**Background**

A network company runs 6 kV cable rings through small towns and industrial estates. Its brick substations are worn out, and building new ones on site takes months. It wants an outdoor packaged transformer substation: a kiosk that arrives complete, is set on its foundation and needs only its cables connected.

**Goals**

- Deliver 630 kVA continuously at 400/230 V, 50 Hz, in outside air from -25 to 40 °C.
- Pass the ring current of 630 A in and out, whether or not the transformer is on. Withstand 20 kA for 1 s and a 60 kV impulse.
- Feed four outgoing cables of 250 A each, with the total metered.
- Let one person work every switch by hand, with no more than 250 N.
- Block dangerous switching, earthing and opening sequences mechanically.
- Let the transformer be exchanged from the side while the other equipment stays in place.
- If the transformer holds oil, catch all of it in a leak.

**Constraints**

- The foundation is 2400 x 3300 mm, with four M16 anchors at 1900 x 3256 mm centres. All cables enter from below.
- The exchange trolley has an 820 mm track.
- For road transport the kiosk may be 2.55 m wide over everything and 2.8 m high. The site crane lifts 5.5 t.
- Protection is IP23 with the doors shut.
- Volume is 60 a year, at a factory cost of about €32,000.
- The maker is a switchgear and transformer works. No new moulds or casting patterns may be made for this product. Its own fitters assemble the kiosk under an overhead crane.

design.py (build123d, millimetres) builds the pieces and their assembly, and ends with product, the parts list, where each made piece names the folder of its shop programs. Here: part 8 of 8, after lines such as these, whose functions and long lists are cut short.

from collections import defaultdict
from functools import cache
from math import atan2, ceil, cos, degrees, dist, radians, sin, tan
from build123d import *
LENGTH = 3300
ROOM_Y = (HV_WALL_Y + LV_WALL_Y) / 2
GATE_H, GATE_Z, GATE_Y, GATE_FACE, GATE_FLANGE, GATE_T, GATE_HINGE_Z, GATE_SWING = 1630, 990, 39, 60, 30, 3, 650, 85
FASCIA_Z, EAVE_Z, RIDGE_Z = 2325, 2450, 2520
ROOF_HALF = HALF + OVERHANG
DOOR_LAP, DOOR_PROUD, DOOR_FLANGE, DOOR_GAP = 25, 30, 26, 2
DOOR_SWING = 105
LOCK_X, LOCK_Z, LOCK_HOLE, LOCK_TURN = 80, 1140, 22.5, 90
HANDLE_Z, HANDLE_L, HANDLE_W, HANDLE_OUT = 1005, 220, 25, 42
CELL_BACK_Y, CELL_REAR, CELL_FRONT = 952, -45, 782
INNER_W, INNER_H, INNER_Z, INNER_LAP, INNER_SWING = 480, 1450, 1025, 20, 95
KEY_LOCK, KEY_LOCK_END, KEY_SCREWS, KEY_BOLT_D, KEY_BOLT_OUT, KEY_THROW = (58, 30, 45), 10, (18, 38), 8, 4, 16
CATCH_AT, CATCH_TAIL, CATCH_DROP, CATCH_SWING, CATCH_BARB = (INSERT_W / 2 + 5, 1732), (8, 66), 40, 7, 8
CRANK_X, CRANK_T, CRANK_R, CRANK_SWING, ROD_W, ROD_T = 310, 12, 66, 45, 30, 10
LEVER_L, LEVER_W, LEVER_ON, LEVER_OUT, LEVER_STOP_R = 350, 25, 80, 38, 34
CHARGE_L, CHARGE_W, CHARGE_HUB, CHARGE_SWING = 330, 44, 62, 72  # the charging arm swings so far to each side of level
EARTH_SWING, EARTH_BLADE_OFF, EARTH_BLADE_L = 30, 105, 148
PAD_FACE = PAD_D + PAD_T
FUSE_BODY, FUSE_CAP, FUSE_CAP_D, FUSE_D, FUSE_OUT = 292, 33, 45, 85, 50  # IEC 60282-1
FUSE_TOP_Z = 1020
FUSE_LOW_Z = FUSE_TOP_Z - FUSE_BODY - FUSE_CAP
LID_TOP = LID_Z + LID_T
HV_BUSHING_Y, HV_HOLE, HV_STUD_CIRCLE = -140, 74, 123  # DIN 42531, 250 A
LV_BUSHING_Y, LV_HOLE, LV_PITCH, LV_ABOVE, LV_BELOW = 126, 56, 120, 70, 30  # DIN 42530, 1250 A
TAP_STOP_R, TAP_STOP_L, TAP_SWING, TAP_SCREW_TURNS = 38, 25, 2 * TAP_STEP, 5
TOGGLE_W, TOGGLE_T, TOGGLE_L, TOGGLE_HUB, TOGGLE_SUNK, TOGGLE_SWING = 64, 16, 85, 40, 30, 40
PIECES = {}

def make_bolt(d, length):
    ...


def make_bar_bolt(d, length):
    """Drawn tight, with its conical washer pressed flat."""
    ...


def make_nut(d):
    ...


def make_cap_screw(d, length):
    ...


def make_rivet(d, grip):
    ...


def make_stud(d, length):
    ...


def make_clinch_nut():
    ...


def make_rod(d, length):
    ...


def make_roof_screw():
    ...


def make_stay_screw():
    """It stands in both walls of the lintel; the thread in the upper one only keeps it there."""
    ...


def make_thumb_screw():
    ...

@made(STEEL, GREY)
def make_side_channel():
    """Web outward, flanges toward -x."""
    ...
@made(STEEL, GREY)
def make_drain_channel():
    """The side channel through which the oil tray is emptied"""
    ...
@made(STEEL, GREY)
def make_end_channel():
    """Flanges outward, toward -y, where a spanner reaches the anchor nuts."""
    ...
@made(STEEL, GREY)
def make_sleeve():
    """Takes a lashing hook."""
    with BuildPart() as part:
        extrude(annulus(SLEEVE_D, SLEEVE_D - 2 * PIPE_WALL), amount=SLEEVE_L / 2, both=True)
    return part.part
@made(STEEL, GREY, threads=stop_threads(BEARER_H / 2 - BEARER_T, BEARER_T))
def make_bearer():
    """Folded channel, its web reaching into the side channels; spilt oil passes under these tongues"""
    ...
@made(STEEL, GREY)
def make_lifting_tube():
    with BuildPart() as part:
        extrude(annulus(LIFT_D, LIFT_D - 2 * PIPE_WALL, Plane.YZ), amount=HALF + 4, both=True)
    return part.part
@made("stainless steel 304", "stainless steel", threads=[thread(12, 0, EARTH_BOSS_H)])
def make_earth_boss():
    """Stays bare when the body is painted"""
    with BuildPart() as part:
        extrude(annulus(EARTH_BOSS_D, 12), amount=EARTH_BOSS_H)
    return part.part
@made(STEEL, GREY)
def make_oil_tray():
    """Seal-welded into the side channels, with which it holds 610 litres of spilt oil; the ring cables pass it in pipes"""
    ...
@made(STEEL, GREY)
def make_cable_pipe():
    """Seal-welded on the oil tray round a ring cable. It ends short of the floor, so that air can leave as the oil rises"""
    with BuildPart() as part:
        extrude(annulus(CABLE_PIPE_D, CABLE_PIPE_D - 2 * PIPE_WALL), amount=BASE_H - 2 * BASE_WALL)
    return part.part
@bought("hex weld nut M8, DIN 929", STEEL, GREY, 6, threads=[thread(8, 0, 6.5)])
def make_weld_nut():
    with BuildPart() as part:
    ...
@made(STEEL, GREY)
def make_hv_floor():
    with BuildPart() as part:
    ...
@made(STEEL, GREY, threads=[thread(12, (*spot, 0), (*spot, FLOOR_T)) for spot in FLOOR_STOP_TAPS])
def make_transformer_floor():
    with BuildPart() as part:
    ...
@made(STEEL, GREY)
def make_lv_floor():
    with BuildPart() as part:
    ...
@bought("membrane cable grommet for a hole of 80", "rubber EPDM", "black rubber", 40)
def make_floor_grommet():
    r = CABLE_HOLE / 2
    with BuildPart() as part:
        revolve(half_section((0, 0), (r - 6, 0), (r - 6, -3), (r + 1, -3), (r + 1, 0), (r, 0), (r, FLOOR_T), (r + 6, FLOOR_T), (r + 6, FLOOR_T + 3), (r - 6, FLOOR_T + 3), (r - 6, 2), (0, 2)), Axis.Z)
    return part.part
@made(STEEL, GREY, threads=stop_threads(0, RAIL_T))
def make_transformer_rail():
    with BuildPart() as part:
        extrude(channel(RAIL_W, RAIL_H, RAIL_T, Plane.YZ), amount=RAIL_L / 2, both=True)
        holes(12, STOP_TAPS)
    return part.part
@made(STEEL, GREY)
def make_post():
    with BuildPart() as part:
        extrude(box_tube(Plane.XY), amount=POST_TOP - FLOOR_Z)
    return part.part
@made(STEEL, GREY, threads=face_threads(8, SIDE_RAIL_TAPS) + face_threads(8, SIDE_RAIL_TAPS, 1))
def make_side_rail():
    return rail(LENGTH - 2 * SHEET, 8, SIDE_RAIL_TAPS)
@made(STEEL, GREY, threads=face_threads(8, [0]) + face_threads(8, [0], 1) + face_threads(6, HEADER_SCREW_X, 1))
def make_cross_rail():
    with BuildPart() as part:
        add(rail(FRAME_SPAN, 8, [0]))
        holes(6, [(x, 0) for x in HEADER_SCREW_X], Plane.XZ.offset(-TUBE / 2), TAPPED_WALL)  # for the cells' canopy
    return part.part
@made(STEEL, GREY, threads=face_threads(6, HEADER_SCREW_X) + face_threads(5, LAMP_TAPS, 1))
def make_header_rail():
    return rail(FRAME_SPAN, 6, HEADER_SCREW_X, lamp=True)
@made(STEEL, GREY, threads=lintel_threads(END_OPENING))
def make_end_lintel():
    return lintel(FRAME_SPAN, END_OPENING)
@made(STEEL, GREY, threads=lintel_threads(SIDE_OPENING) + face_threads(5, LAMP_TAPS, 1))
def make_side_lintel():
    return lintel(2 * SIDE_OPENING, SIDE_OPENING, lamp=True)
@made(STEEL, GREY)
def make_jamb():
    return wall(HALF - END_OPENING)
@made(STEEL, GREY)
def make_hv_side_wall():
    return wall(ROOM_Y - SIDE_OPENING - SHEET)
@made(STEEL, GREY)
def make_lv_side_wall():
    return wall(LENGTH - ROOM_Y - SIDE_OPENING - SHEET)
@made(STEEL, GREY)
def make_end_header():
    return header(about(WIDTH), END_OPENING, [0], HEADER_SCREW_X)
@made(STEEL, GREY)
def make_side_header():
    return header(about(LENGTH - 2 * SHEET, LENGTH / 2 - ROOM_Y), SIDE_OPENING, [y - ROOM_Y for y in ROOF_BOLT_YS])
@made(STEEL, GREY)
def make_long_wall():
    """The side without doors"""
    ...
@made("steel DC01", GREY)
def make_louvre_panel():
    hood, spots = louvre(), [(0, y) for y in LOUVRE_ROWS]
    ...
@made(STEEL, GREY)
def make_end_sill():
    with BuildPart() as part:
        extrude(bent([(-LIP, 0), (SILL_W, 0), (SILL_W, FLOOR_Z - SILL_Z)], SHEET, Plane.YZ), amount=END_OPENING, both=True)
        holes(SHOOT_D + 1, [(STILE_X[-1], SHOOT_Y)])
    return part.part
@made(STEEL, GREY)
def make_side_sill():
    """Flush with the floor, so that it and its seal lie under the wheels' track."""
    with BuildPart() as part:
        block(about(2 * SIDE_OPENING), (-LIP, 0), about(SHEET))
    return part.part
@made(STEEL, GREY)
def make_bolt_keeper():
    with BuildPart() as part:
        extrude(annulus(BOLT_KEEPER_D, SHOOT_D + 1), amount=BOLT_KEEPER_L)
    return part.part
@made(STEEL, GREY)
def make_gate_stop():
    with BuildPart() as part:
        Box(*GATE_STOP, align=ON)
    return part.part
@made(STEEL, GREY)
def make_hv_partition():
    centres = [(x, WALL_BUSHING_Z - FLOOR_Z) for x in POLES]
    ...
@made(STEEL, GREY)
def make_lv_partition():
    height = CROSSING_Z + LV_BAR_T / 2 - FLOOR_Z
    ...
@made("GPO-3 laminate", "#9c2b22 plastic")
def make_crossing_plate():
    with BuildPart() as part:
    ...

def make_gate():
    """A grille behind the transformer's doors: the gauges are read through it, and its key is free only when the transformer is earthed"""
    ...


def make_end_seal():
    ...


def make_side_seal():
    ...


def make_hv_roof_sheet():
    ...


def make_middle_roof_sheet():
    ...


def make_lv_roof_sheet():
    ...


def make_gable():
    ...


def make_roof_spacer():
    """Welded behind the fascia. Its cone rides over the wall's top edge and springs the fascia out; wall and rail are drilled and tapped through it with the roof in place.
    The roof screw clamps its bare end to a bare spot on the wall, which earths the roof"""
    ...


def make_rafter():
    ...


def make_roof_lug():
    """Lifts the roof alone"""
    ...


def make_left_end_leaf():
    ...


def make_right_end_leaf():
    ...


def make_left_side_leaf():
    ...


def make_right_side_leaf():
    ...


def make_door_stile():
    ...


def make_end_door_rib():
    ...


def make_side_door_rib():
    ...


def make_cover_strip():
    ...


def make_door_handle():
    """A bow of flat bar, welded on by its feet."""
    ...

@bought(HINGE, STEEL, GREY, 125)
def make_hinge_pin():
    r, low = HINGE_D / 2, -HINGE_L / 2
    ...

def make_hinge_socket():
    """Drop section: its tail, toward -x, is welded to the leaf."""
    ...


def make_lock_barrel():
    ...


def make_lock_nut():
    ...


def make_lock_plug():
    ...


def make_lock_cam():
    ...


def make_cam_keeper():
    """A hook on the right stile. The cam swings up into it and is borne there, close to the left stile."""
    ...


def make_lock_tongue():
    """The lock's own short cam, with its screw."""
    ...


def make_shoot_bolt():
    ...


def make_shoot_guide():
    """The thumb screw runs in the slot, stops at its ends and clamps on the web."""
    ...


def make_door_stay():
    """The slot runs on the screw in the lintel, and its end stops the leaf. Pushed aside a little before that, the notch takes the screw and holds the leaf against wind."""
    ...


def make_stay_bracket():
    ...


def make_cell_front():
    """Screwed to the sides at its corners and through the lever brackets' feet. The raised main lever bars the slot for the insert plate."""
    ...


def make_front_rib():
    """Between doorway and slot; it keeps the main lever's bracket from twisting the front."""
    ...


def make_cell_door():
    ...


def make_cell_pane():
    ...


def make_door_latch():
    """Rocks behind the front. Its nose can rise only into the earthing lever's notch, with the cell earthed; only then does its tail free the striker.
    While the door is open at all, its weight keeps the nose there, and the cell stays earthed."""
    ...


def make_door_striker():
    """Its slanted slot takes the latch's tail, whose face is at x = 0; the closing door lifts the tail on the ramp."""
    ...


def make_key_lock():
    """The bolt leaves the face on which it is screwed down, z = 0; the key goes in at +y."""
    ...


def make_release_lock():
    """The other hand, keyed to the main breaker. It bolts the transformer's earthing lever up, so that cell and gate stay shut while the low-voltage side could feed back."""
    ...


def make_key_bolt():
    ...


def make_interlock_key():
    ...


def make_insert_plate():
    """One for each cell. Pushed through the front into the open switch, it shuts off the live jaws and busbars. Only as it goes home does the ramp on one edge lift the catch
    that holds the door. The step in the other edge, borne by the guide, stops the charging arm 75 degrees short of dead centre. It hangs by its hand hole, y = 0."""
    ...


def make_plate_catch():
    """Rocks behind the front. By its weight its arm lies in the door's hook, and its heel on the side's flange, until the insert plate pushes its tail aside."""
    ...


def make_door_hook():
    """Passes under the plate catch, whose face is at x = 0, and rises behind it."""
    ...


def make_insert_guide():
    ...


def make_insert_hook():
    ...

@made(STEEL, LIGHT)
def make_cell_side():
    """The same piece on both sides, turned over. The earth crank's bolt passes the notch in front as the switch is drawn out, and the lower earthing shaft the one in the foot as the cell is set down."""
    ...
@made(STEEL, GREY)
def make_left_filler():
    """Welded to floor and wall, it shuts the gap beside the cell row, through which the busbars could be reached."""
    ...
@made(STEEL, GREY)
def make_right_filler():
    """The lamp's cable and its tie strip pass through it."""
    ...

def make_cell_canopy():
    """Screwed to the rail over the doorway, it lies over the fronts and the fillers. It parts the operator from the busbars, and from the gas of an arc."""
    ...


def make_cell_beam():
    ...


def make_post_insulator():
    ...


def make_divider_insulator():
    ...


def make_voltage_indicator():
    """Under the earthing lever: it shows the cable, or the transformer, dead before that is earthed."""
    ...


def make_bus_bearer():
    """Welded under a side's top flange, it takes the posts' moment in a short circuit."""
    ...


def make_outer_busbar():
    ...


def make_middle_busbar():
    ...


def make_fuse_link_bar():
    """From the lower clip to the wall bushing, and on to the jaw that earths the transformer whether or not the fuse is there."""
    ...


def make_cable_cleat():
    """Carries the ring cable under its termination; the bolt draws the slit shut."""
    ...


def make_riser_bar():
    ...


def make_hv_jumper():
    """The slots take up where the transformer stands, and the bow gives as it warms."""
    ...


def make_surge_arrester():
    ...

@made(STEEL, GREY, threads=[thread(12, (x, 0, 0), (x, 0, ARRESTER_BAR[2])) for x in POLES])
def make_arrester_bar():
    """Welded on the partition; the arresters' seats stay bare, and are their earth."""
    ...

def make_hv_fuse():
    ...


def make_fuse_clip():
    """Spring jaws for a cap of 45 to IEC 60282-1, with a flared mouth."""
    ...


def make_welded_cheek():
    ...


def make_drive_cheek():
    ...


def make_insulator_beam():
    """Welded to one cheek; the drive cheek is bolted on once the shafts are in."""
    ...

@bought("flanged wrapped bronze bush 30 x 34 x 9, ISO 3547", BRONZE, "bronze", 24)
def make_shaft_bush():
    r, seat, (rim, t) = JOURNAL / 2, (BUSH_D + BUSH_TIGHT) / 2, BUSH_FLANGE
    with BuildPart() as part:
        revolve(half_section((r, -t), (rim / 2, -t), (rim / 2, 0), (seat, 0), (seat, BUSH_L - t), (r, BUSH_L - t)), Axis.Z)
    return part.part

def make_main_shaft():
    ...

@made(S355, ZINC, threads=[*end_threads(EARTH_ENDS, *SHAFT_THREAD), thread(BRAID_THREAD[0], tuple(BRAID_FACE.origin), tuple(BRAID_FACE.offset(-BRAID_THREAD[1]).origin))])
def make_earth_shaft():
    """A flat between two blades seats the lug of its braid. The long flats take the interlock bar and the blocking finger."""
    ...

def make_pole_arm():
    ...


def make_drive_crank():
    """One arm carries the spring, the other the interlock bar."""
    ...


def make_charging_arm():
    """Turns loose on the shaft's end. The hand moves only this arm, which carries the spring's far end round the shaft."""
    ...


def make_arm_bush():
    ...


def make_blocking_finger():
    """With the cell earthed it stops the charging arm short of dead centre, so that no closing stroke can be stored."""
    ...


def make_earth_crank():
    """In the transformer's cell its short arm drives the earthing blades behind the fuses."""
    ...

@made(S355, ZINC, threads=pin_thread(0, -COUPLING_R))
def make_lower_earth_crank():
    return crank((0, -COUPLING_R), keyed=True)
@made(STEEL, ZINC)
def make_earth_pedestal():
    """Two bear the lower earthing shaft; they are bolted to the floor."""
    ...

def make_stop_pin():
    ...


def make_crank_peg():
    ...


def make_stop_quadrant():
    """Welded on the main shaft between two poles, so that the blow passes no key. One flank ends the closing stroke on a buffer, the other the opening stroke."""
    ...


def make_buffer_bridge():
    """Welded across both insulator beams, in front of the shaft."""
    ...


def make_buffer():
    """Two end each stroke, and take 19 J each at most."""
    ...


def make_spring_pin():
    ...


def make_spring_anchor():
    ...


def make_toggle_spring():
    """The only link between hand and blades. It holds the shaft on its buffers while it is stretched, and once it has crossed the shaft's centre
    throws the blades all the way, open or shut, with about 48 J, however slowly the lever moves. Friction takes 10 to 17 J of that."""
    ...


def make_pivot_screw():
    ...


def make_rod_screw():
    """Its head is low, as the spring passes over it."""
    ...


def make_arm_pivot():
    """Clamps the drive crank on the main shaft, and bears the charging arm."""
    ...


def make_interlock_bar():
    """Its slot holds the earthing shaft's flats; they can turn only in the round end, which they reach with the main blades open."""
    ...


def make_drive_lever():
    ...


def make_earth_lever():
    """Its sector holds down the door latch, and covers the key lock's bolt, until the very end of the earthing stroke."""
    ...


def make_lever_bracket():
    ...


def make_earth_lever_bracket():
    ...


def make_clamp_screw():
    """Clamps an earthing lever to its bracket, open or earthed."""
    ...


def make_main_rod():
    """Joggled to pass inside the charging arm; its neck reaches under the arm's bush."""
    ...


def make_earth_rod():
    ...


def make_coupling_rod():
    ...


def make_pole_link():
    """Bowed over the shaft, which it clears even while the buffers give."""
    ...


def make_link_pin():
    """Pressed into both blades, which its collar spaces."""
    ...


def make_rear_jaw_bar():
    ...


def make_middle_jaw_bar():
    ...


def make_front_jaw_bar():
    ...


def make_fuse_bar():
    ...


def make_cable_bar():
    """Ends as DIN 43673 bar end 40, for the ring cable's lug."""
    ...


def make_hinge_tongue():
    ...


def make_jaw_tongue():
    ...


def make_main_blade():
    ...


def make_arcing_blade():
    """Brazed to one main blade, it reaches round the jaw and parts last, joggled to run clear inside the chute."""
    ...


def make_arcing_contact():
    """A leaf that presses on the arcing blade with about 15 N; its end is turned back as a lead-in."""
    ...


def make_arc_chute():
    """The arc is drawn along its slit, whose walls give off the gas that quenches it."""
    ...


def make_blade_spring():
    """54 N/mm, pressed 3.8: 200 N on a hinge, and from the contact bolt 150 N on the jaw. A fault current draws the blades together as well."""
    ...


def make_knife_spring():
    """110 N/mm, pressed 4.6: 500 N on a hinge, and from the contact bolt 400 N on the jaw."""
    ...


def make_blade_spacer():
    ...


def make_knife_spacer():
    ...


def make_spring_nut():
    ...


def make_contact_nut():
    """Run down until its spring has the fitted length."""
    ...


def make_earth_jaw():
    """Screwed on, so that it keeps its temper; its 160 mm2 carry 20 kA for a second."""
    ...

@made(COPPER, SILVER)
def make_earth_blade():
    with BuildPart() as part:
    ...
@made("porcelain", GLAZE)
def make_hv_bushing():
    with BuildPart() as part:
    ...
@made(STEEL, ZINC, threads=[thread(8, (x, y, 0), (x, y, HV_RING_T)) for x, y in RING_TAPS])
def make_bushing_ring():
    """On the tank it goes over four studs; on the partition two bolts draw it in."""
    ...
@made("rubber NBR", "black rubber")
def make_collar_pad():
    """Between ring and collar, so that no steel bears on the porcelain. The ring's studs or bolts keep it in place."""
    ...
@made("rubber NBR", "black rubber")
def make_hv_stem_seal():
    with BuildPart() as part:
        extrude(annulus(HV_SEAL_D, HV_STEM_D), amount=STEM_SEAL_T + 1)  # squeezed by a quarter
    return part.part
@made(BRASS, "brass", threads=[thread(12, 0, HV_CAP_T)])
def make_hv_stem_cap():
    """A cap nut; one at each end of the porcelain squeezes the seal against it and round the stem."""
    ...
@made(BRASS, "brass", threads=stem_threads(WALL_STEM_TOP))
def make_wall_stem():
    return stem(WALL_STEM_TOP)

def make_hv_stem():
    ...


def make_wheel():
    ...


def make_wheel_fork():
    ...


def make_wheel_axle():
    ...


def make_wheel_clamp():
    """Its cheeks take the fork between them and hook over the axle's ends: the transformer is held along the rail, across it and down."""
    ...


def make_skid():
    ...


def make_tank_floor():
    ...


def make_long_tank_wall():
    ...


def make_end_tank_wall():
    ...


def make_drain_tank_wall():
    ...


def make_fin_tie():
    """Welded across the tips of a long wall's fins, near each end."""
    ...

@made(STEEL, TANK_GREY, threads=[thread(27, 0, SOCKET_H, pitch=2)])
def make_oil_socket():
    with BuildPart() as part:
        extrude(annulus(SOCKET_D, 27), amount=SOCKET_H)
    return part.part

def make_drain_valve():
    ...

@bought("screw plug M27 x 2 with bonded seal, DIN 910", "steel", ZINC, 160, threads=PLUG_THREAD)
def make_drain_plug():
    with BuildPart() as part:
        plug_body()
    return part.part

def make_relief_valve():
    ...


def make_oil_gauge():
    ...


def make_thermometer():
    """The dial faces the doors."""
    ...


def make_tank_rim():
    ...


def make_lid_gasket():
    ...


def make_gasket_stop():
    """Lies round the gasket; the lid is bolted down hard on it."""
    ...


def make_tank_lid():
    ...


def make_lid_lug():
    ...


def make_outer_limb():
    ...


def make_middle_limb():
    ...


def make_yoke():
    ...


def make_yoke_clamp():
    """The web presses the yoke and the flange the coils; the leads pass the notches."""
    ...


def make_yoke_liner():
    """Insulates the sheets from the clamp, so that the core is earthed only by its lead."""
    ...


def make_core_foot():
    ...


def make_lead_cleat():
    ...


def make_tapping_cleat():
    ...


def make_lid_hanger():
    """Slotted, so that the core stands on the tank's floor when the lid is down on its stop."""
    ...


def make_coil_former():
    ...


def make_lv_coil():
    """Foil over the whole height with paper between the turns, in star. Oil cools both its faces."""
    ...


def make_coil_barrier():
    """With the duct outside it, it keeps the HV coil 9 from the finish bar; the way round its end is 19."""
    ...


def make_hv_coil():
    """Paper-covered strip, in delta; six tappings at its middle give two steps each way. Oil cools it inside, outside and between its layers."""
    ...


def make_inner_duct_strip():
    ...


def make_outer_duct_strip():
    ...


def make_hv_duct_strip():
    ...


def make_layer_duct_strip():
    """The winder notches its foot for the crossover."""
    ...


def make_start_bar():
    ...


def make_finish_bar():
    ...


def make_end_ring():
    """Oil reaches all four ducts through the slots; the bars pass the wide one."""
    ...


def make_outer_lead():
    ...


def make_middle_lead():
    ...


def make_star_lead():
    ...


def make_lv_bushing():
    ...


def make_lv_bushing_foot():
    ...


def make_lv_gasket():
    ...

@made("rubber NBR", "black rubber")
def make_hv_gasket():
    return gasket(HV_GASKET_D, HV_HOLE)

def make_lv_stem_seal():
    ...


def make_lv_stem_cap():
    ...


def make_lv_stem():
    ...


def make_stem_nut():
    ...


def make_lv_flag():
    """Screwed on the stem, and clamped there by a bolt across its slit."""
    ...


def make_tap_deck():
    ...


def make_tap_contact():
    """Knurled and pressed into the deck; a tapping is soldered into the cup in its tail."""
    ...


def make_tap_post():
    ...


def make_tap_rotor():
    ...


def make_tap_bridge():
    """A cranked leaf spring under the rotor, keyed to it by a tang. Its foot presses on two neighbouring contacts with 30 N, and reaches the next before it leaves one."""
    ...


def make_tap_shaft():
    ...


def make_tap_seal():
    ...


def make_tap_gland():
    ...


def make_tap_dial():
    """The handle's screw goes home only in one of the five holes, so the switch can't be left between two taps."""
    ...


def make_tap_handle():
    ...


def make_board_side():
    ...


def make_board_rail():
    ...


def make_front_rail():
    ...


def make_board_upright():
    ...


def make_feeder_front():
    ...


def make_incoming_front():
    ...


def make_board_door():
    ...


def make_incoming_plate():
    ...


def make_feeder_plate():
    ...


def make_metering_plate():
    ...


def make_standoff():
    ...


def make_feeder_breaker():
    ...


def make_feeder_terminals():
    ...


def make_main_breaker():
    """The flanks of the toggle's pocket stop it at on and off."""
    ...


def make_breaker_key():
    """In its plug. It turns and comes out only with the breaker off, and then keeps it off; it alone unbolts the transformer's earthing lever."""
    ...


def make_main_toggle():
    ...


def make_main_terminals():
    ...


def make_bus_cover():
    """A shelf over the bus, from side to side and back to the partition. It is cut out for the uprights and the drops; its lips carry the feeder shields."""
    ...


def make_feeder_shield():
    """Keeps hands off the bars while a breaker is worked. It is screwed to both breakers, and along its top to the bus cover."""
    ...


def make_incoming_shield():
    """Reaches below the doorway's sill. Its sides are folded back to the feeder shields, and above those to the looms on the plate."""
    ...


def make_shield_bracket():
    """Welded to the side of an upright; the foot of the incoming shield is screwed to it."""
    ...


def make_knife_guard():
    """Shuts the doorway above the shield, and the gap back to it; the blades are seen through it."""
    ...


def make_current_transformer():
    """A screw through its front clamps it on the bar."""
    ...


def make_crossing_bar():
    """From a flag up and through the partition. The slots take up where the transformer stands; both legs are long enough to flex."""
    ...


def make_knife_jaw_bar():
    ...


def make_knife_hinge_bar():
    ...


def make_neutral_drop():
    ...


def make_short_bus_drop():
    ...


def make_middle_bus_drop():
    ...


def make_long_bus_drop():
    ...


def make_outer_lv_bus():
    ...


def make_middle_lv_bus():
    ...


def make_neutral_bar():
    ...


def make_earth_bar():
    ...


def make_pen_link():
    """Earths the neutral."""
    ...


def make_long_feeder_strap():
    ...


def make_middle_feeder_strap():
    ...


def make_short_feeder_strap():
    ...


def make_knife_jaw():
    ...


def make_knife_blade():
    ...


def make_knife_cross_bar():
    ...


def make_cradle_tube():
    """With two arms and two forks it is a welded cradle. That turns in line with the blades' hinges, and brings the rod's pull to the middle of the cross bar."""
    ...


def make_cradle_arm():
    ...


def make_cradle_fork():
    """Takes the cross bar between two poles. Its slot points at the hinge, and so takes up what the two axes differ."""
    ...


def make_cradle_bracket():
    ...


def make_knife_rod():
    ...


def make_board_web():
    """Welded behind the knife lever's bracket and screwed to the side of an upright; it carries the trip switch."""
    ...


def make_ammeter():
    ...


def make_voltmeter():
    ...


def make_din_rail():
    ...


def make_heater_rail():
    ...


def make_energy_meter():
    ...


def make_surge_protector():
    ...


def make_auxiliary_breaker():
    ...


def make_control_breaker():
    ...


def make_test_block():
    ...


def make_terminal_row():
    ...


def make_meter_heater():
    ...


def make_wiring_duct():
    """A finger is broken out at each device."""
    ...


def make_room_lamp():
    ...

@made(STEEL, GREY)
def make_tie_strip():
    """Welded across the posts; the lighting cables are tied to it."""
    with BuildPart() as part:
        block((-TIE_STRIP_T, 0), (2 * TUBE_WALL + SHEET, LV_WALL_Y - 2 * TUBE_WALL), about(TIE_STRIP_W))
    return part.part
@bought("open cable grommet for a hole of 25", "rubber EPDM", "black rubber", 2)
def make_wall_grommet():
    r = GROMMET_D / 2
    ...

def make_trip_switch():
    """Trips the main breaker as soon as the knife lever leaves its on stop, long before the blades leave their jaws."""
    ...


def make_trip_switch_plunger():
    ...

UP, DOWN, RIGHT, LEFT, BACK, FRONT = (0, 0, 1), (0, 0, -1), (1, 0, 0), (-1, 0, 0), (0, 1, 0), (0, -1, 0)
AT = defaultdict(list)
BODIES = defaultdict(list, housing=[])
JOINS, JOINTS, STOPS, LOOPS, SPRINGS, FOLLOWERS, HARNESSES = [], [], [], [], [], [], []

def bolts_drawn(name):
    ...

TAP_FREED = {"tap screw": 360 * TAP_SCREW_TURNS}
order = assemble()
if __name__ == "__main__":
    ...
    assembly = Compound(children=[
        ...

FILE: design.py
        *[place * make_cell_beam() for place in AT["Cell beam"]],  # Cell beam
        *[place * make_insert_guide() for place in AT["Insert guide"]],  # Insert guide
        *[place * make_clinch_nut() for place in AT["Clinch nut"]],  # Clinch nut
        *[place * make_bolt(8, 12) for place in AT["Bolt M8x12"]],  # Bolt M8x12
        *[place * make_divider_insulator() for place in AT["Divider insulator"]],  # Divider insulator
        *[place * make_bolt(10, 25) for place in AT["Bolt M10x25"]],  # Bolt M10x25
        *[place * make_welded_cheek() for place in AT["Welded cheek"]],  # Welded cheek
        *[place * make_insulator_beam() for place in AT["Insulator beam"]],  # Insulator beam
        *[place * make_buffer_bridge() for place in AT["Buffer bridge"]],  # Buffer bridge
        *[place * make_buffer() for place in AT["Buffer"]],  # Buffer
        *[place * make_main_shaft() for place in AT["Main shaft"]],  # Main shaft
        *[place * make_pole_arm() for place in AT["Pole arm"]],  # Pole arm
        *[place * make_stop_quadrant() for place in AT["Stop quadrant"]],  # Stop quadrant
        *[place * make_drive_cheek() for place in AT["Drive cheek"]],  # Drive cheek
        *[place * make_bolt(10, 20) for place in AT["Bolt M10x20"]],  # Bolt M10x20
        *[place * make_nut(10) for place in AT["Nut M10"]],  # Nut M10
        *[place * make_interlock_bar() for place in AT["Interlock bar"]],  # Interlock bar
        *[place * make_drive_crank() for place in AT["Drive crank"]],  # Drive crank
        *[place * make_crank_peg() for place in AT["Crank peg"]],  # Crank peg
        *[place * make_spring_pin() for place in AT["Spring pin"]],  # Spring pin
        *[place * make_charging_arm() for place in AT["Charging arm"]],  # Charging arm
        *[place * make_spring_anchor() for place in AT["Spring anchor"]],  # Spring anchor
        *[place * make_arm_bush() for place in AT["Arm bush"]],  # Arm bush
        *[place * make_arm_pivot() for place in AT["Arm pivot"]],  # Arm pivot
        *[place * make_blocking_finger() for place in AT["Blocking finger"]],  # Blocking finger
        *[place * make_earth_crank() for place in AT["Earth crank"]],  # Earth crank
        *[place * make_toggle_spring() for place in AT["Toggle spring"]],  # Toggle spring
        *[place * make_post_insulator() for place in AT["Post insulator"]],  # Post insulator
        *[place * make_rear_jaw_bar() for place in AT["Rear jaw bar"]],  # Rear jaw bar
        *[place * make_jaw_tongue() for place in AT["Jaw tongue"]],  # Jaw tongue
        *[place * make_arcing_contact() for place in AT["Arcing contact"]],  # Arcing contact
        *[place * make_arc_chute() for place in AT["Arc chute"]],  # Arc chute
        *[place * make_rivet(5, 20) for place in AT["Rivet 5x20"]],  # Rivet 5x20
        *[place * make_cable_bar() for place in AT["Cable bar"]],  # Cable bar
        *[place * make_hinge_tongue() for place in AT["Hinge tongue"]],  # Hinge tongue
        *[place * make_earth_jaw() for place in AT["Earth jaw"]],  # Earth jaw
        *[place * make_cap_screw(8, 10) for place in AT["Cap screw M8x10"]],  # Cap screw M8x10
        *[place * make_arcing_blade() for place in AT["Arcing blade"]],  # Arcing blade
        *[place * make_main_blade() for place in AT["Main blade"]],  # Main blade
        *[place * make_link_pin() for place in AT["Link pin"]],  # Link pin
        *[place * make_pole_link() for place in AT["Pole link"]],  # Pole link
        *[place * make_blade_spacer() for place in AT["Blade spacer"]],  # Blade spacer
        *[place * make_bolt(8, 50) for place in AT["Bolt M8x50"]],  # Bolt M8x50
        *[place * make_blade_spring() for place in AT["Blade spring"]],  # Blade spring
        *[place * make_contact_nut() for place in AT["Contact nut"]],  # Contact nut
        *[place * make_bolt(10, 50) for place in AT["Bolt M10x50"]],  # Bolt M10x50
        *[place * make_spring_nut() for place in AT["Spring nut"]],  # Spring nut
        *[place * make_pivot_screw() for place in AT["Pivot screw"]],  # Pivot screw
        *[place * make_middle_jaw_bar() for place in AT["Middle jaw bar"]],  # Middle jaw bar
        *[place * make_front_jaw_bar() for place in AT["Front jaw bar"]],  # Front jaw bar
        *[place * make_cable_cleat() for place in AT["Cable cleat"]],  # Cable cleat
        *[place * make_cell_front() for place in AT["Cell front"]],  # Cell front
        *[place * make_front_rib() for place in AT["Front rib"]],  # Front rib
        *[place * make_lever_bracket() for place in AT["Lever bracket"]],  # Lever bracket
        *[place * make_earth_lever_bracket() for place in AT["Earth lever bracket"]],  # Earth lever bracket
        *[place * make_bolt(6, 20) for place in AT["Bolt M6x20"]],  # Bolt M6x20
        *[place * make_voltage_indicator() for place in AT["Voltage indicator"]],  # Voltage indicator
        *[place * make_cell_door() for place in AT["Cell door"]],  # Cell door
        *[place * make_hinge_socket() for place in AT["Hinge socket"]],  # Hinge socket
        *[place * make_door_striker() for place in AT["Door striker"]],  # Door striker
        *[place * make_door_hook() for place in AT["Door hook"]],  # Door hook
        *[place * make_cell_pane() for place in AT["Cell pane"]],  # Cell pane
        *[place * make_lock_barrel() for place in AT["Lock barrel"]],  # Lock barrel
        *[place * make_lock_plug() for place in AT["Lock plug"]],  # Lock plug
        *[place * make_lock_nut() for place in AT["Lock nut"]],  # Lock nut
        *[place * make_lock_tongue() for place in AT["Lock tongue"]],  # Lock tongue
        *[place * make_plate_catch() for place in AT["Plate catch"]],  # Plate catch
        *[place * make_door_latch() for place in AT["Door latch"]],  # Door latch
        *[place * make_rivet(6, 9.5) for place in AT["Rivet 6x9.5"]],  # Rivet 6x9.5
        *[place * make_drive_lever() for place in AT["Drive lever"]],  # Drive lever
        *[place * make_main_rod() for place in AT["Main rod"]],  # Main rod
        *[place * make_rod_screw() for place in AT["Rod screw"]],  # Rod screw
        *[place * make_earth_lever() for place in AT["Earth lever"]],  # Earth lever
        *[place * make_earth_rod() for place in AT["Earth rod"]],  # Earth rod
        *[place * make_clamp_screw() for place in AT["Clamp screw"]],  # Clamp screw
        *[place * make_bus_bearer() for place in AT["Bus bearer"]],  # Bus bearer
        *[place * make_fuse_bar() for place in AT["Fuse bar"]],  # Fuse bar
        AT["Coupling rod"][0] * make_coupling_rod(),  # Coupling rod-1
        *[place * make_bolt(10, 35) for place in AT["Bolt M10x35"]],  # Bolt M10x35
        *[place * make_key_lock() for place in AT["Key lock"]],  # Key lock
        *[place * make_key_bolt() for place in AT["Key bolt"]],  # Key bolt
        AT["Interlock key"][0] * make_interlock_key(),  # Interlock key-1
        *[place * make_cap_screw(5, 50) for place in AT["Cap screw M5x50"]],  # Cap screw M5x50
        AT["Release lock"][0] * make_release_lock(),  # Release lock-1
        *[place * make_fuse_link_bar() for place in AT["Fuse link bar"]],  # Fuse link bar
        *[place * make_fuse_clip() for place in AT["Fuse clip"]],  # Fuse clip

        *[place * make_hv_fuse() for place in AT["HV fuse"]],  # HV fuse
        *[place * make_outer_busbar() for place in AT["Outer busbar"]],  # Outer busbar
        AT["Middle busbar"][0] * make_middle_busbar(),  # Middle busbar-1
        *[place * make_bar_bolt(12, 35) for place in AT["Bar bolt M12x35"]],  # Bar bolt M12x35
        *[place * make_board_side() for place in AT["Board side"]],  # Board side
        *[place * make_board_rail() for place in AT["Board rail"]],  # Board rail
        *[place * make_front_rail() for place in AT["Front rail"]],  # Front rail
        *[place * make_board_upright() for place in AT["Board upright"]],  # Board upright
        AT["Bus cover"][0] * make_bus_cover(),  # Bus cover-1
        *[place * make_shield_bracket() for place in AT["Shield bracket"]],  # Shield bracket
        AT["Incoming plate"][0] * make_incoming_plate(),  # Incoming plate-1
        *[place * make_cradle_bracket() for place in AT["Cradle bracket"]],  # Cradle bracket
        *[place * make_feeder_plate() for place in AT["Feeder plate"]],  # Feeder plate
        AT["Metering plate"][0] * make_metering_plate(),  # Metering plate-1
        *[place * make_standoff() for place in AT["Standoff"]],  # Standoff
        *[place * make_outer_lv_bus() for place in AT["Outer LV bus"]],  # Outer LV bus
        AT["Middle LV bus"][0] * make_middle_lv_bus(),  # Middle LV bus-1
        AT["Neutral bar"][0] * make_neutral_bar(),  # Neutral bar-1
        AT["Earth bar"][0] * make_earth_bar(),  # Earth bar-1
        AT["Bolt M12x30"][0] * make_bolt(12, 30),  # Bolt M12x30-1
        AT["PEN link"][0] * make_pen_link(),  # PEN link-1
        *[place * make_bolt(12, 25) for place in AT["Bolt M12x25"]],  # Bolt M12x25
        AT["Main breaker"][0] * make_main_breaker(),  # Main breaker-1
        AT["Main terminals"][0] * make_main_terminals(),  # Main terminals-1
        AT["Main toggle"][0] * make_main_toggle(),  # Main toggle-1
        AT["Breaker key"][0] * make_breaker_key(),  # Breaker key-1
        *[place * make_feeder_breaker() for place in AT["Feeder breaker"]],  # Feeder breaker
        *[place * make_feeder_terminals() for place in AT["Feeder terminals"]],  # Feeder terminals
        *[place * make_cap_screw(5, 80) for place in AT["Cap screw M5x80"]],  # Cap screw M5x80
        *[place * make_cap_screw(6, 140) for place in AT["Cap screw M6x140"]],  # Cap screw M6x140
        *[place * make_knife_hinge_bar() for place in AT["Knife hinge bar"]],  # Knife hinge bar
        *[place * make_knife_jaw_bar() for place in AT["Knife jaw bar"]],  # Knife jaw bar
        *[place * make_knife_jaw() for place in AT["Knife jaw"]],  # Knife jaw
        AT["Neutral drop"][0] * make_neutral_drop(),  # Neutral drop-1
        AT["Short bus drop"][0] * make_short_bus_drop(),  # Short bus drop-1
        *[place * make_current_transformer() for place in AT["Current transformer"]],  # Current transformer
        *[place * make_cap_screw(5, 45) for place in AT["Cap screw M5x45"]],  # Cap screw M5x45
        AT["Middle bus drop"][0] * make_middle_bus_drop(),  # Middle bus drop-1
        AT["Long bus drop"][0] * make_long_bus_drop(),  # Long bus drop-1
        *[place * make_bar_bolt(12, 25) for place in AT["Bar bolt M12x25"]],  # Bar bolt M12x25
        *[place * make_bar_bolt(12, 30) for place in AT["Bar bolt M12x30"]],  # Bar bolt M12x30
        *[place * make_long_feeder_strap() for place in AT["Long feeder strap"]],  # Long feeder strap
        *[place * make_middle_feeder_strap() for place in AT["Middle feeder strap"]],  # Middle feeder strap
        *[place * make_short_feeder_strap() for place in AT["Short feeder strap"]],  # Short feeder strap
        *[place * make_bar_bolt(8, 25) for place in AT["Bar bolt M8x25"]],  # Bar bolt M8x25
        *[place * make_nut(8) for place in AT["Nut M8"]],  # Nut M8
        *[place * make_cap_screw(8, 16) for place in AT["Cap screw M8x16"]],  # Cap screw M8x16
        AT["DIN rail"][0] * make_din_rail(),  # DIN rail-1
        AT["Heater rail"][0] * make_heater_rail(),  # Heater rail-1
        *[place * make_cap_screw(5, 8) for place in AT["Cap screw M5x8"]],  # Cap screw M5x8
        AT["Meter heater"][0] * make_meter_heater(),  # Meter heater-1
        AT["Auxiliary breaker"][0] * make_auxiliary_breaker(),  # Auxiliary breaker-1
        AT["Test block"][0] * make_test_block(),  # Test block-1
        AT["Energy meter"][0] * make_energy_meter(),  # Energy meter-1
        AT["Control breaker"][0] * make_control_breaker(),  # Control breaker-1
        AT["Surge protector"][0] * make_surge_protector(),  # Surge protector-1
        AT["Terminal row"][0] * make_terminal_row(),  # Terminal row-1
        *[place * make_wiring_duct() for place in AT["Wiring duct"]],  # Wiring duct
        AT["Knife cross bar"][0] * make_knife_cross_bar(),  # Knife cross bar-1
        *[place * make_knife_blade() for place in AT["Knife blade"]],  # Knife blade
        *[place * make_knife_spacer() for place in AT["Knife spacer"]],  # Knife spacer
        *[place * make_bolt(8, 55) for place in AT["Bolt M8x55"]],  # Bolt M8x55
        *[place * make_knife_spring() for place in AT["Knife spring"]],  # Knife spring
        *[place * make_bolt(10, 55) for place in AT["Bolt M10x55"]],  # Bolt M10x55
        AT["Cradle tube"][0] * make_cradle_tube(),  # Cradle tube-1
        *[place * make_cradle_fork() for place in AT["Cradle fork"]],  # Cradle fork
        *[place * make_cradle_arm() for place in AT["Cradle arm"]],  # Cradle arm
        *[place * make_feeder_shield() for place in AT["Feeder shield"]],  # Feeder shield
        *[place * make_cap_screw(5, 12) for place in AT["Cap screw M5x12"]],  # Cap screw M5x12
        AT["Incoming shield"][0] * make_incoming_shield(),  # Incoming shield-1
        AT["Incoming front"][0] * make_incoming_front(),  # Incoming front-1
        AT["Board web"][0] * make_board_web(),  # Board web-1
        AT["Trip switch"][0] * make_trip_switch(),  # Trip switch-1
        AT["Trip switch plunger"][0] * make_trip_switch_plunger(),  # Trip switch plunger-1
        *[place * make_cap_screw(4, 35) for place in AT["Cap screw M4x35"]],  # Cap screw M4x35
        AT["Knife guard"][0] * make_knife_guard(),  # Knife guard-1
        *[place * make_ammeter() for place in AT["Ammeter"]],  # Ammeter
        AT["Voltmeter"][0] * make_voltmeter(),  # Voltmeter-1
        *[place * make_feeder_front() for place in AT["Feeder front"]],  # Feeder front
        AT["Knife rod"][0] * make_knife_rod(),  # Knife rod-1
        *[place * make_board_door() for place in AT["Board door"]],  # Board door
        AT["Tank floor"][0] * make_tank_floor(),  # Tank floor-1
        *[place * make_skid() for place in AT["Skid"]],  # Skid
        *[place * make_wheel_fork() for place in AT["Wheel fork"]],  # Wheel fork
        *[place * make_long_tank_wall() for place in AT["Long tank wall"]],  # Long tank wall
        *[place * make_fin_tie() for place in AT["Fin tie"]],  # Fin tie
        AT["End tank wall"][0] * make_end_tank_wall(),  # End tank wall-1
        AT["Drain tank wall"][0] * make_drain_tank_wall(),  # Drain tank wall-1
        AT["Tank rim"][0] * make_tank_rim(),  # Tank rim-1
        AT["Drain valve"][0] * make_drain_valve(),  # Drain valve-1
        *[place * make_wheel() for place in AT["Wheel"]],  # Wheel
        *[place * make_wheel_axle() for place in AT["Wheel axle"]],  # Wheel axle
        *[place * make_yoke() for place in AT["Yoke"]],  # Yoke
        *[place * make_outer_limb() for place in AT["Outer limb"]],  # Outer limb
        AT["Middle limb"][0] * make_middle_limb(),  # Middle limb-1
        *[place * make_yoke_liner() for place in AT["Yoke liner"]],  # Yoke liner
        *[place * make_yoke_clamp() for place in AT["Yoke clamp"]],  # Yoke clamp
        *[place * make_bolt(16, 220) for place in AT["Bolt M16x220"]],  # Bolt M16x220
        *[place * make_nut(16) for place in AT["Nut M16"]],  # Nut M16
        *[place * make_core_foot() for place in AT["Core foot"]],  # Core foot
        *[place * make_end_ring() for place in AT["End ring"]],  # End ring
        *[place * make_coil_former() for place in AT["Coil former"]],  # Coil former
        *[place * make_inner_duct_strip() for place in AT["Inner duct strip"]],  # Inner duct strip
        *[place * make_start_bar() for place in AT["Start bar"]],  # Start bar
        *[place * make_lv_coil() for place in AT["LV coil"]],  # LV coil
        *[place * make_finish_bar() for place in AT["Finish bar"]],  # Finish bar
        *[place * make_outer_duct_strip() for place in AT["Outer duct strip"]],  # Outer duct strip
        *[place * make_coil_barrier() for place in AT["Coil barrier"]],  # Coil barrier
        *[place * make_hv_duct_strip() for place in AT["HV duct strip"]],  # HV duct strip
        *[place * make_hv_coil() for place in AT["HV coil"]],  # HV coil
        *[place * make_layer_duct_strip() for place in AT["Layer duct strip"]],  # Layer duct strip
        *[place * make_rod(16, 580) for place in AT["Rod M16x580"]],  # Rod M16x580
        AT["Star lead"][0] * make_star_lead(),  # Star lead-1
        *[place * make_outer_lead() for place in AT["Outer lead"]],  # Outer lead
        AT["Middle lead"][0] * make_middle_lead(),  # Middle lead-1
        AT["Lead cleat"][0] * make_lead_cleat(),  # Lead cleat-1
        AT["Tapping cleat"][0] * make_tapping_cleat(),  # Tapping cleat-1
        *[place * make_bolt(8, 25) for place in AT["Bolt M8x25"]],  # Bolt M8x25
        AT["Tank lid"][0] * make_tank_lid(),  # Tank lid-1
        *[place * make_lid_lug() for place in AT["Lid lug"]],  # Lid lug
        *[place * make_lid_hanger() for place in AT["Lid hanger"]],  # Lid hanger
        *[place * make_stud(10, 50) for place in AT["Stud M10x50"]],  # Stud M10x50
        AT["Tap gland"][0] * make_tap_gland(),  # Tap gland-1
        AT["Tap dial"][0] * make_tap_dial(),  # Tap dial-1
        *[place * make_tap_post() for place in AT["Tap post"]],  # Tap post
        AT["Tap rotor"][0] * make_tap_rotor(),  # Tap rotor-1
        *[place * make_tap_bridge() for place in AT["Tap bridge"]],  # Tap bridge
        *[place * make_rivet(4, 8.8) for place in AT["Rivet 4x8.8"]],  # Rivet 4x8.8
        AT["Tap shaft"][0] * make_tap_shaft(),  # Tap shaft-1
        AT["Tap seal"][0] * make_tap_seal(),  # Tap seal-1
        AT["Tap deck"][0] * make_tap_deck(),  # Tap deck-1
        *[place * make_tap_contact() for place in AT["Tap contact"]],  # Tap contact
        *[place * make_bolt(8, 20) for place in AT["Bolt M8x20"]],  # Bolt M8x20
        AT["Tap handle"][0] * make_tap_handle(),  # Tap handle-1
        AT["Stop pin"][0] * make_stop_pin(),  # Stop pin-1
        *[place * make_thumb_screw() for place in AT["Thumb screw"]],  # Thumb screw
        AT["Oil gauge"][0] * make_oil_gauge(),  # Oil gauge-1
        AT["Thermometer"][0] * make_thermometer(),  # Thermometer-1
        AT["Relief valve"][0] * make_relief_valve(),  # Relief valve-1
        *[place * make_hv_stem() for place in AT["HV stem"]],  # HV stem
        *[place * make_lv_gasket() for place in AT["LV gasket"]],  # LV gasket
        *[place * make_lv_bushing() for place in AT["LV bushing"]],  # LV bushing
        *[place * make_lv_bushing_foot() for place in AT["LV bushing foot"]],  # LV bushing foot
        *[place * make_lv_stem() for place in AT["LV stem"]],  # LV stem
        *[place * make_lv_stem_seal() for place in AT["LV stem seal"]],  # LV stem seal
        *[place * make_lv_stem_cap() for place in AT["LV stem cap"]],  # LV stem cap
        *[place * make_stem_nut() for place in AT["Stem nut"]],  # Stem nut
        *[place * make_lv_flag() for place in AT["LV flag"]],  # LV flag
        *[place * make_bolt(10, 45) for place in AT["Bolt M10x45"]],  # Bolt M10x45
        AT["Gasket stop"][0] * make_gasket_stop(),  # Gasket stop-1
        AT["Lid gasket"][0] * make_lid_gasket(),  # Lid gasket-1
        *[place * make_wheel_clamp() for place in AT["Wheel clamp"]],  # Wheel clamp
        *[place * make_riser_bar() for place in AT["Riser bar"]],  # Riser bar
        *[place * make_hv_jumper() for place in AT["HV jumper"]],  # HV jumper
        *[place * make_bolt(10, 30) for place in AT["Bolt M10x30"]],  # Bolt M10x30
        *[place * make_surge_arrester() for place in AT["Surge arrester"]],  # Surge arrester
        *[place * make_crossing_bar() for place in AT["Crossing bar"]],  # Crossing bar
        *[place * make_end_seal() for place in AT["End seal"]],  # End seal
        *[place * make_left_end_leaf() for place in AT["Left end leaf"]],  # Left end leaf
        *[place * make_door_stile() for place in AT["Door stile"]],  # Door stile
        *[place * make_end_door_rib() for place in AT["End door rib"]],  # End door rib
        *[place * make_stay_bracket() for place in AT["Stay bracket"]],  # Stay bracket
        *[place * make_shoot_guide() for place in AT["Shoot guide"]],  # Shoot guide
        *[place * make_door_stay() for place in AT["Door stay"]],  # Door stay
        *[place * make_rivet(6, 10.5) for place in AT["Rivet 6x10.5"]],  # Rivet 6x10.5
        *[place * make_bolt(6, 8) for place in AT["Bolt M6x8"]],  # Bolt M6x8
        *[place * make_stay_screw() for place in AT["Stay screw"]],  # Stay screw
        *[place * make_shoot_bolt() for place in AT["Shoot bolt"]],  # Shoot bolt
        *[place * make_right_end_leaf() for place in AT["Right end leaf"]],  # Right end leaf
        *[place * make_door_handle() for place in AT["Door handle"]],  # Door handle
        *[place * make_cam_keeper() for place in AT["Cam keeper"]],  # Cam keeper
        AT["Insert hook"][0] * make_insert_hook(),  # Insert hook-1
        *[place * make_cover_strip() for place in AT["Cover strip"]],  # Cover strip
        *[place * make_rivet(5, 4) for place in AT["Rivet 5x4"]],  # Rivet 5x4
        *[place * make_insert_plate() for place in AT["Insert plate"]],  # Insert plate
        *[place * make_lock_cam() for place in AT["Lock cam"]],  # Lock cam
        AT["Gate"][0] * make_gate(),  # Gate-1
        AT["Side seal"][0] * make_side_seal(),  # Side seal-1
        AT["Left side leaf"][0] * make_left_side_leaf(),  # Left side leaf-1
        *[place * make_side_door_rib() for place in AT["Side door rib"]],  # Side door rib
        AT["Right side leaf"][0] * make_right_side_leaf(),  # Right side leaf-1
        *[place * make_room_lamp() for place in AT["Room lamp"]],  # Room lamp
        *[place * make_cap_screw(5, 10) for place in AT["Cap screw M5x10"]],  # Cap screw M5x10
        AT["Cell canopy"][0] * make_cell_canopy(),  # Cell canopy-1
        AT["Middle roof sheet"][0] * make_middle_roof_sheet(),  # Middle roof sheet-1
        AT["HV roof sheet"][0] * make_hv_roof_sheet(),  # HV roof sheet-1
        AT["LV roof sheet"][0] * make_lv_roof_sheet(),  # LV roof sheet-1
        *[place * make_rafter() for place in AT["Rafter"]],  # Rafter
        *[place * make_gable() for place in AT["Gable"]],  # Gable
        *[place * make_roof_spacer() for place in AT["Roof spacer"]],  # Roof spacer
        *[place * make_roof_lug() for place in AT["Roof lug"]],  # Roof lug
        *[place * make_roof_screw() for place in AT["Roof screw"]],  # Roof screw
    ])

    product = {
        "name": "Outdoor kiosk transformer substation 630 kVA, 6/0.4 kV",
        "yearly": 60,
        "pieces": {name: PIECES[name] for name in AT},
        "bodies": BODIES,

        "joins": JOINS,
        "joints": JOINTS,
        "stops": STOPS,
        "loops": LOOPS,
        "springs": SPRINGS,
        "followers": FOLLOWERS,
        "order": order,
        "fills": [{"in": "Tank floor-1", "of": "mineral oil", "litres": 553}],  # the whole tank is full
        "carries": [{"on": ["Transformer rail-1", "Transformer rail-2"], "newtons": 1000}],  # a fitter beside the transformer
        # Supplies and what they feed:
        #   6 kV, 630 A ring cable: bars 40 x 8, load-break switches, busbars 60 x 6
        #   6 kV, 61 A: middle switch, fuses 100 A, wall bushings, risers with surge arresters, transformer
        #   Some microamps from three capacitive dividers in each cell, in 1 mm2: its voltage indicator
        #   400 V, 909 A: bars 80 x 6, knife switch, breaker 1250 A, current transformers, bus, four breakers 250 A
        #   400/230 V, 16 A from between knife switch and main breaker, in sleeved 6 mm2: auxiliary breaker Q1, surge protector F1, control breakers Q2 of 6 A
        #   Q2, all phases, in 1.5 mm2: test block X1, energy meter P1, voltmeter V
        #   Q2, L1: terminals X2, cables 2 x 1.5, three lamps of 12 W
        #   Q2, L2: the meter's heater E1 of 50 W
        #   Q2, L3, in 1.5 mm2: trip switch S1 at the knife lever, shunt trip of the main breaker
        #   5 A from each current transformer T, in 2.5 mm2: test block, energy meter and ammeter A in series
        #   Earth: each outer leaf, cell door, earthing shaft and cell, the tank and the board's earth bar are bonded to the welded body
        "harnesses": HARNESSES,
        "show": [
            {"move": {"HV right door lock": LOCK_TURN, "LV right door lock": LOCK_TURN}, "seconds": 0.3},
            {"move": {"HV right door": DOOR_SWING, "LV right door": DOOR_SWING}, "seconds": 0.7},
            {"move": {**bolts_drawn("HV"), **bolts_drawn("LV")}, "seconds": 0.2},
            {"move": {"HV left door": DOOR_SWING, "LV left door": DOOR_SWING, "incoming door lock": LOCK_TURN}, "seconds": 0.7},
            {"move": {"incoming door": 90, "main breaker": TOGGLE_SWING}, "seconds": 0.5},
            {"move": {"main breaker lock": LOCK_TURN, "knife lever": 2 * LEVER_ON, "transformer main lever": 2 * LEVER_ON}, "seconds": 0.7},
            {"move": {"transformer shaft": 2 * CRANK_SWING, "earth lever release": KEY_THROW}, "seconds": 0.1},
            {"move": {"transformer earth lever": 2 * LEVER_ON, "transformer plate catch": CATCH_SWING, "transformer door lock": LOCK_TURN, "side right door lock": LOCK_TURN}, "seconds": 0.7},
            {"move": {"transformer door": INNER_SWING, "side right door": DOOR_SWING, "earth lever lock": KEY_THROW}, "seconds": 0.7, "steady": True},
            {"move": bolts_drawn("side"), "seconds": 0.2},
            {"move": {"side left door": DOOR_SWING, "gate lock": KEY_THROW}, "seconds": 0.6},
            {"move": {"gate": GATE_SWING, **TAP_FREED}, "seconds": 0.6},
            {"move": {"tap switch": TAP_SWING}, "seconds": 0.3},
        ],
        "spec": {
            "size": [2 * ROOF_HALF, LENGTH + 2 * (DOOR_PROUD + HANDLE_OUT), RIDGE_Z],
            "grams": 4400000,
            "volts": 6000, "amps": 61, "hz": 50, "ka": 20, "bil_kv": 60, "watts_lost": 8650, "cooling": "ONAN", "ip": "IP23", "hot": {"Meter heater-1": 60},
            "mates": [
                ["HV fuse-2", "HV fuse 292"],
                ["Fuse clip-3", "HV clips 292", [0, CELL_BACK_Y - PAD_FACE - FUSE_OUT, (FUSE_TOP_Z + FUSE_LOW_Z) / 2], [*UP]],
                ["Cable bar-5", "bar end 40"],
                ["Tank lid-1", "tank hole 24/250", [0, ROOM_Y + HV_BUSHING_Y, LID_TOP], [*UP]],
                ["HV bushing-5", "bushing 24/250"],
                ["Tank lid-1", "tank hole 1/1250", [0, ROOM_Y + LV_BUSHING_Y, LID_TOP], [*UP]],
                ["LV bushing-2", "bushing 1/1250"],
                ["Crossing bar-2", "bar end 80"],
                ["Current transformer-2", "CT window 80"],
                ["DIN rail-1", "DIN rail"],
                ["Energy meter-1", "DIN foot"],
                ["Ammeter-1", "meter 72"],
                ["Incoming front-1", "cutout 72"],
            ],
            "swap": {"pull": [*FRONT], "grip": "HV fuse-2", "release": "transformer door", "live": False, "tools": False},
            "work": [
                {"drive": "transformer main lever", "by": "arm", "out": "transformer charging arm", "travel": 2 * CHARGE_SWING},
                {"drive": "transformer earth lever", "by": "arm", "out": "transformer earth shaft", "travel": 2 * EARTH_SWING},
                {"drive": "knife lever", "by": "arm", "out": "knife blades", "travel": 55},
            ],
            "loads": [{"joint": f"transformer {kind} lever", "newtons": 250} for kind in ("main", "earth")],
        },
    }
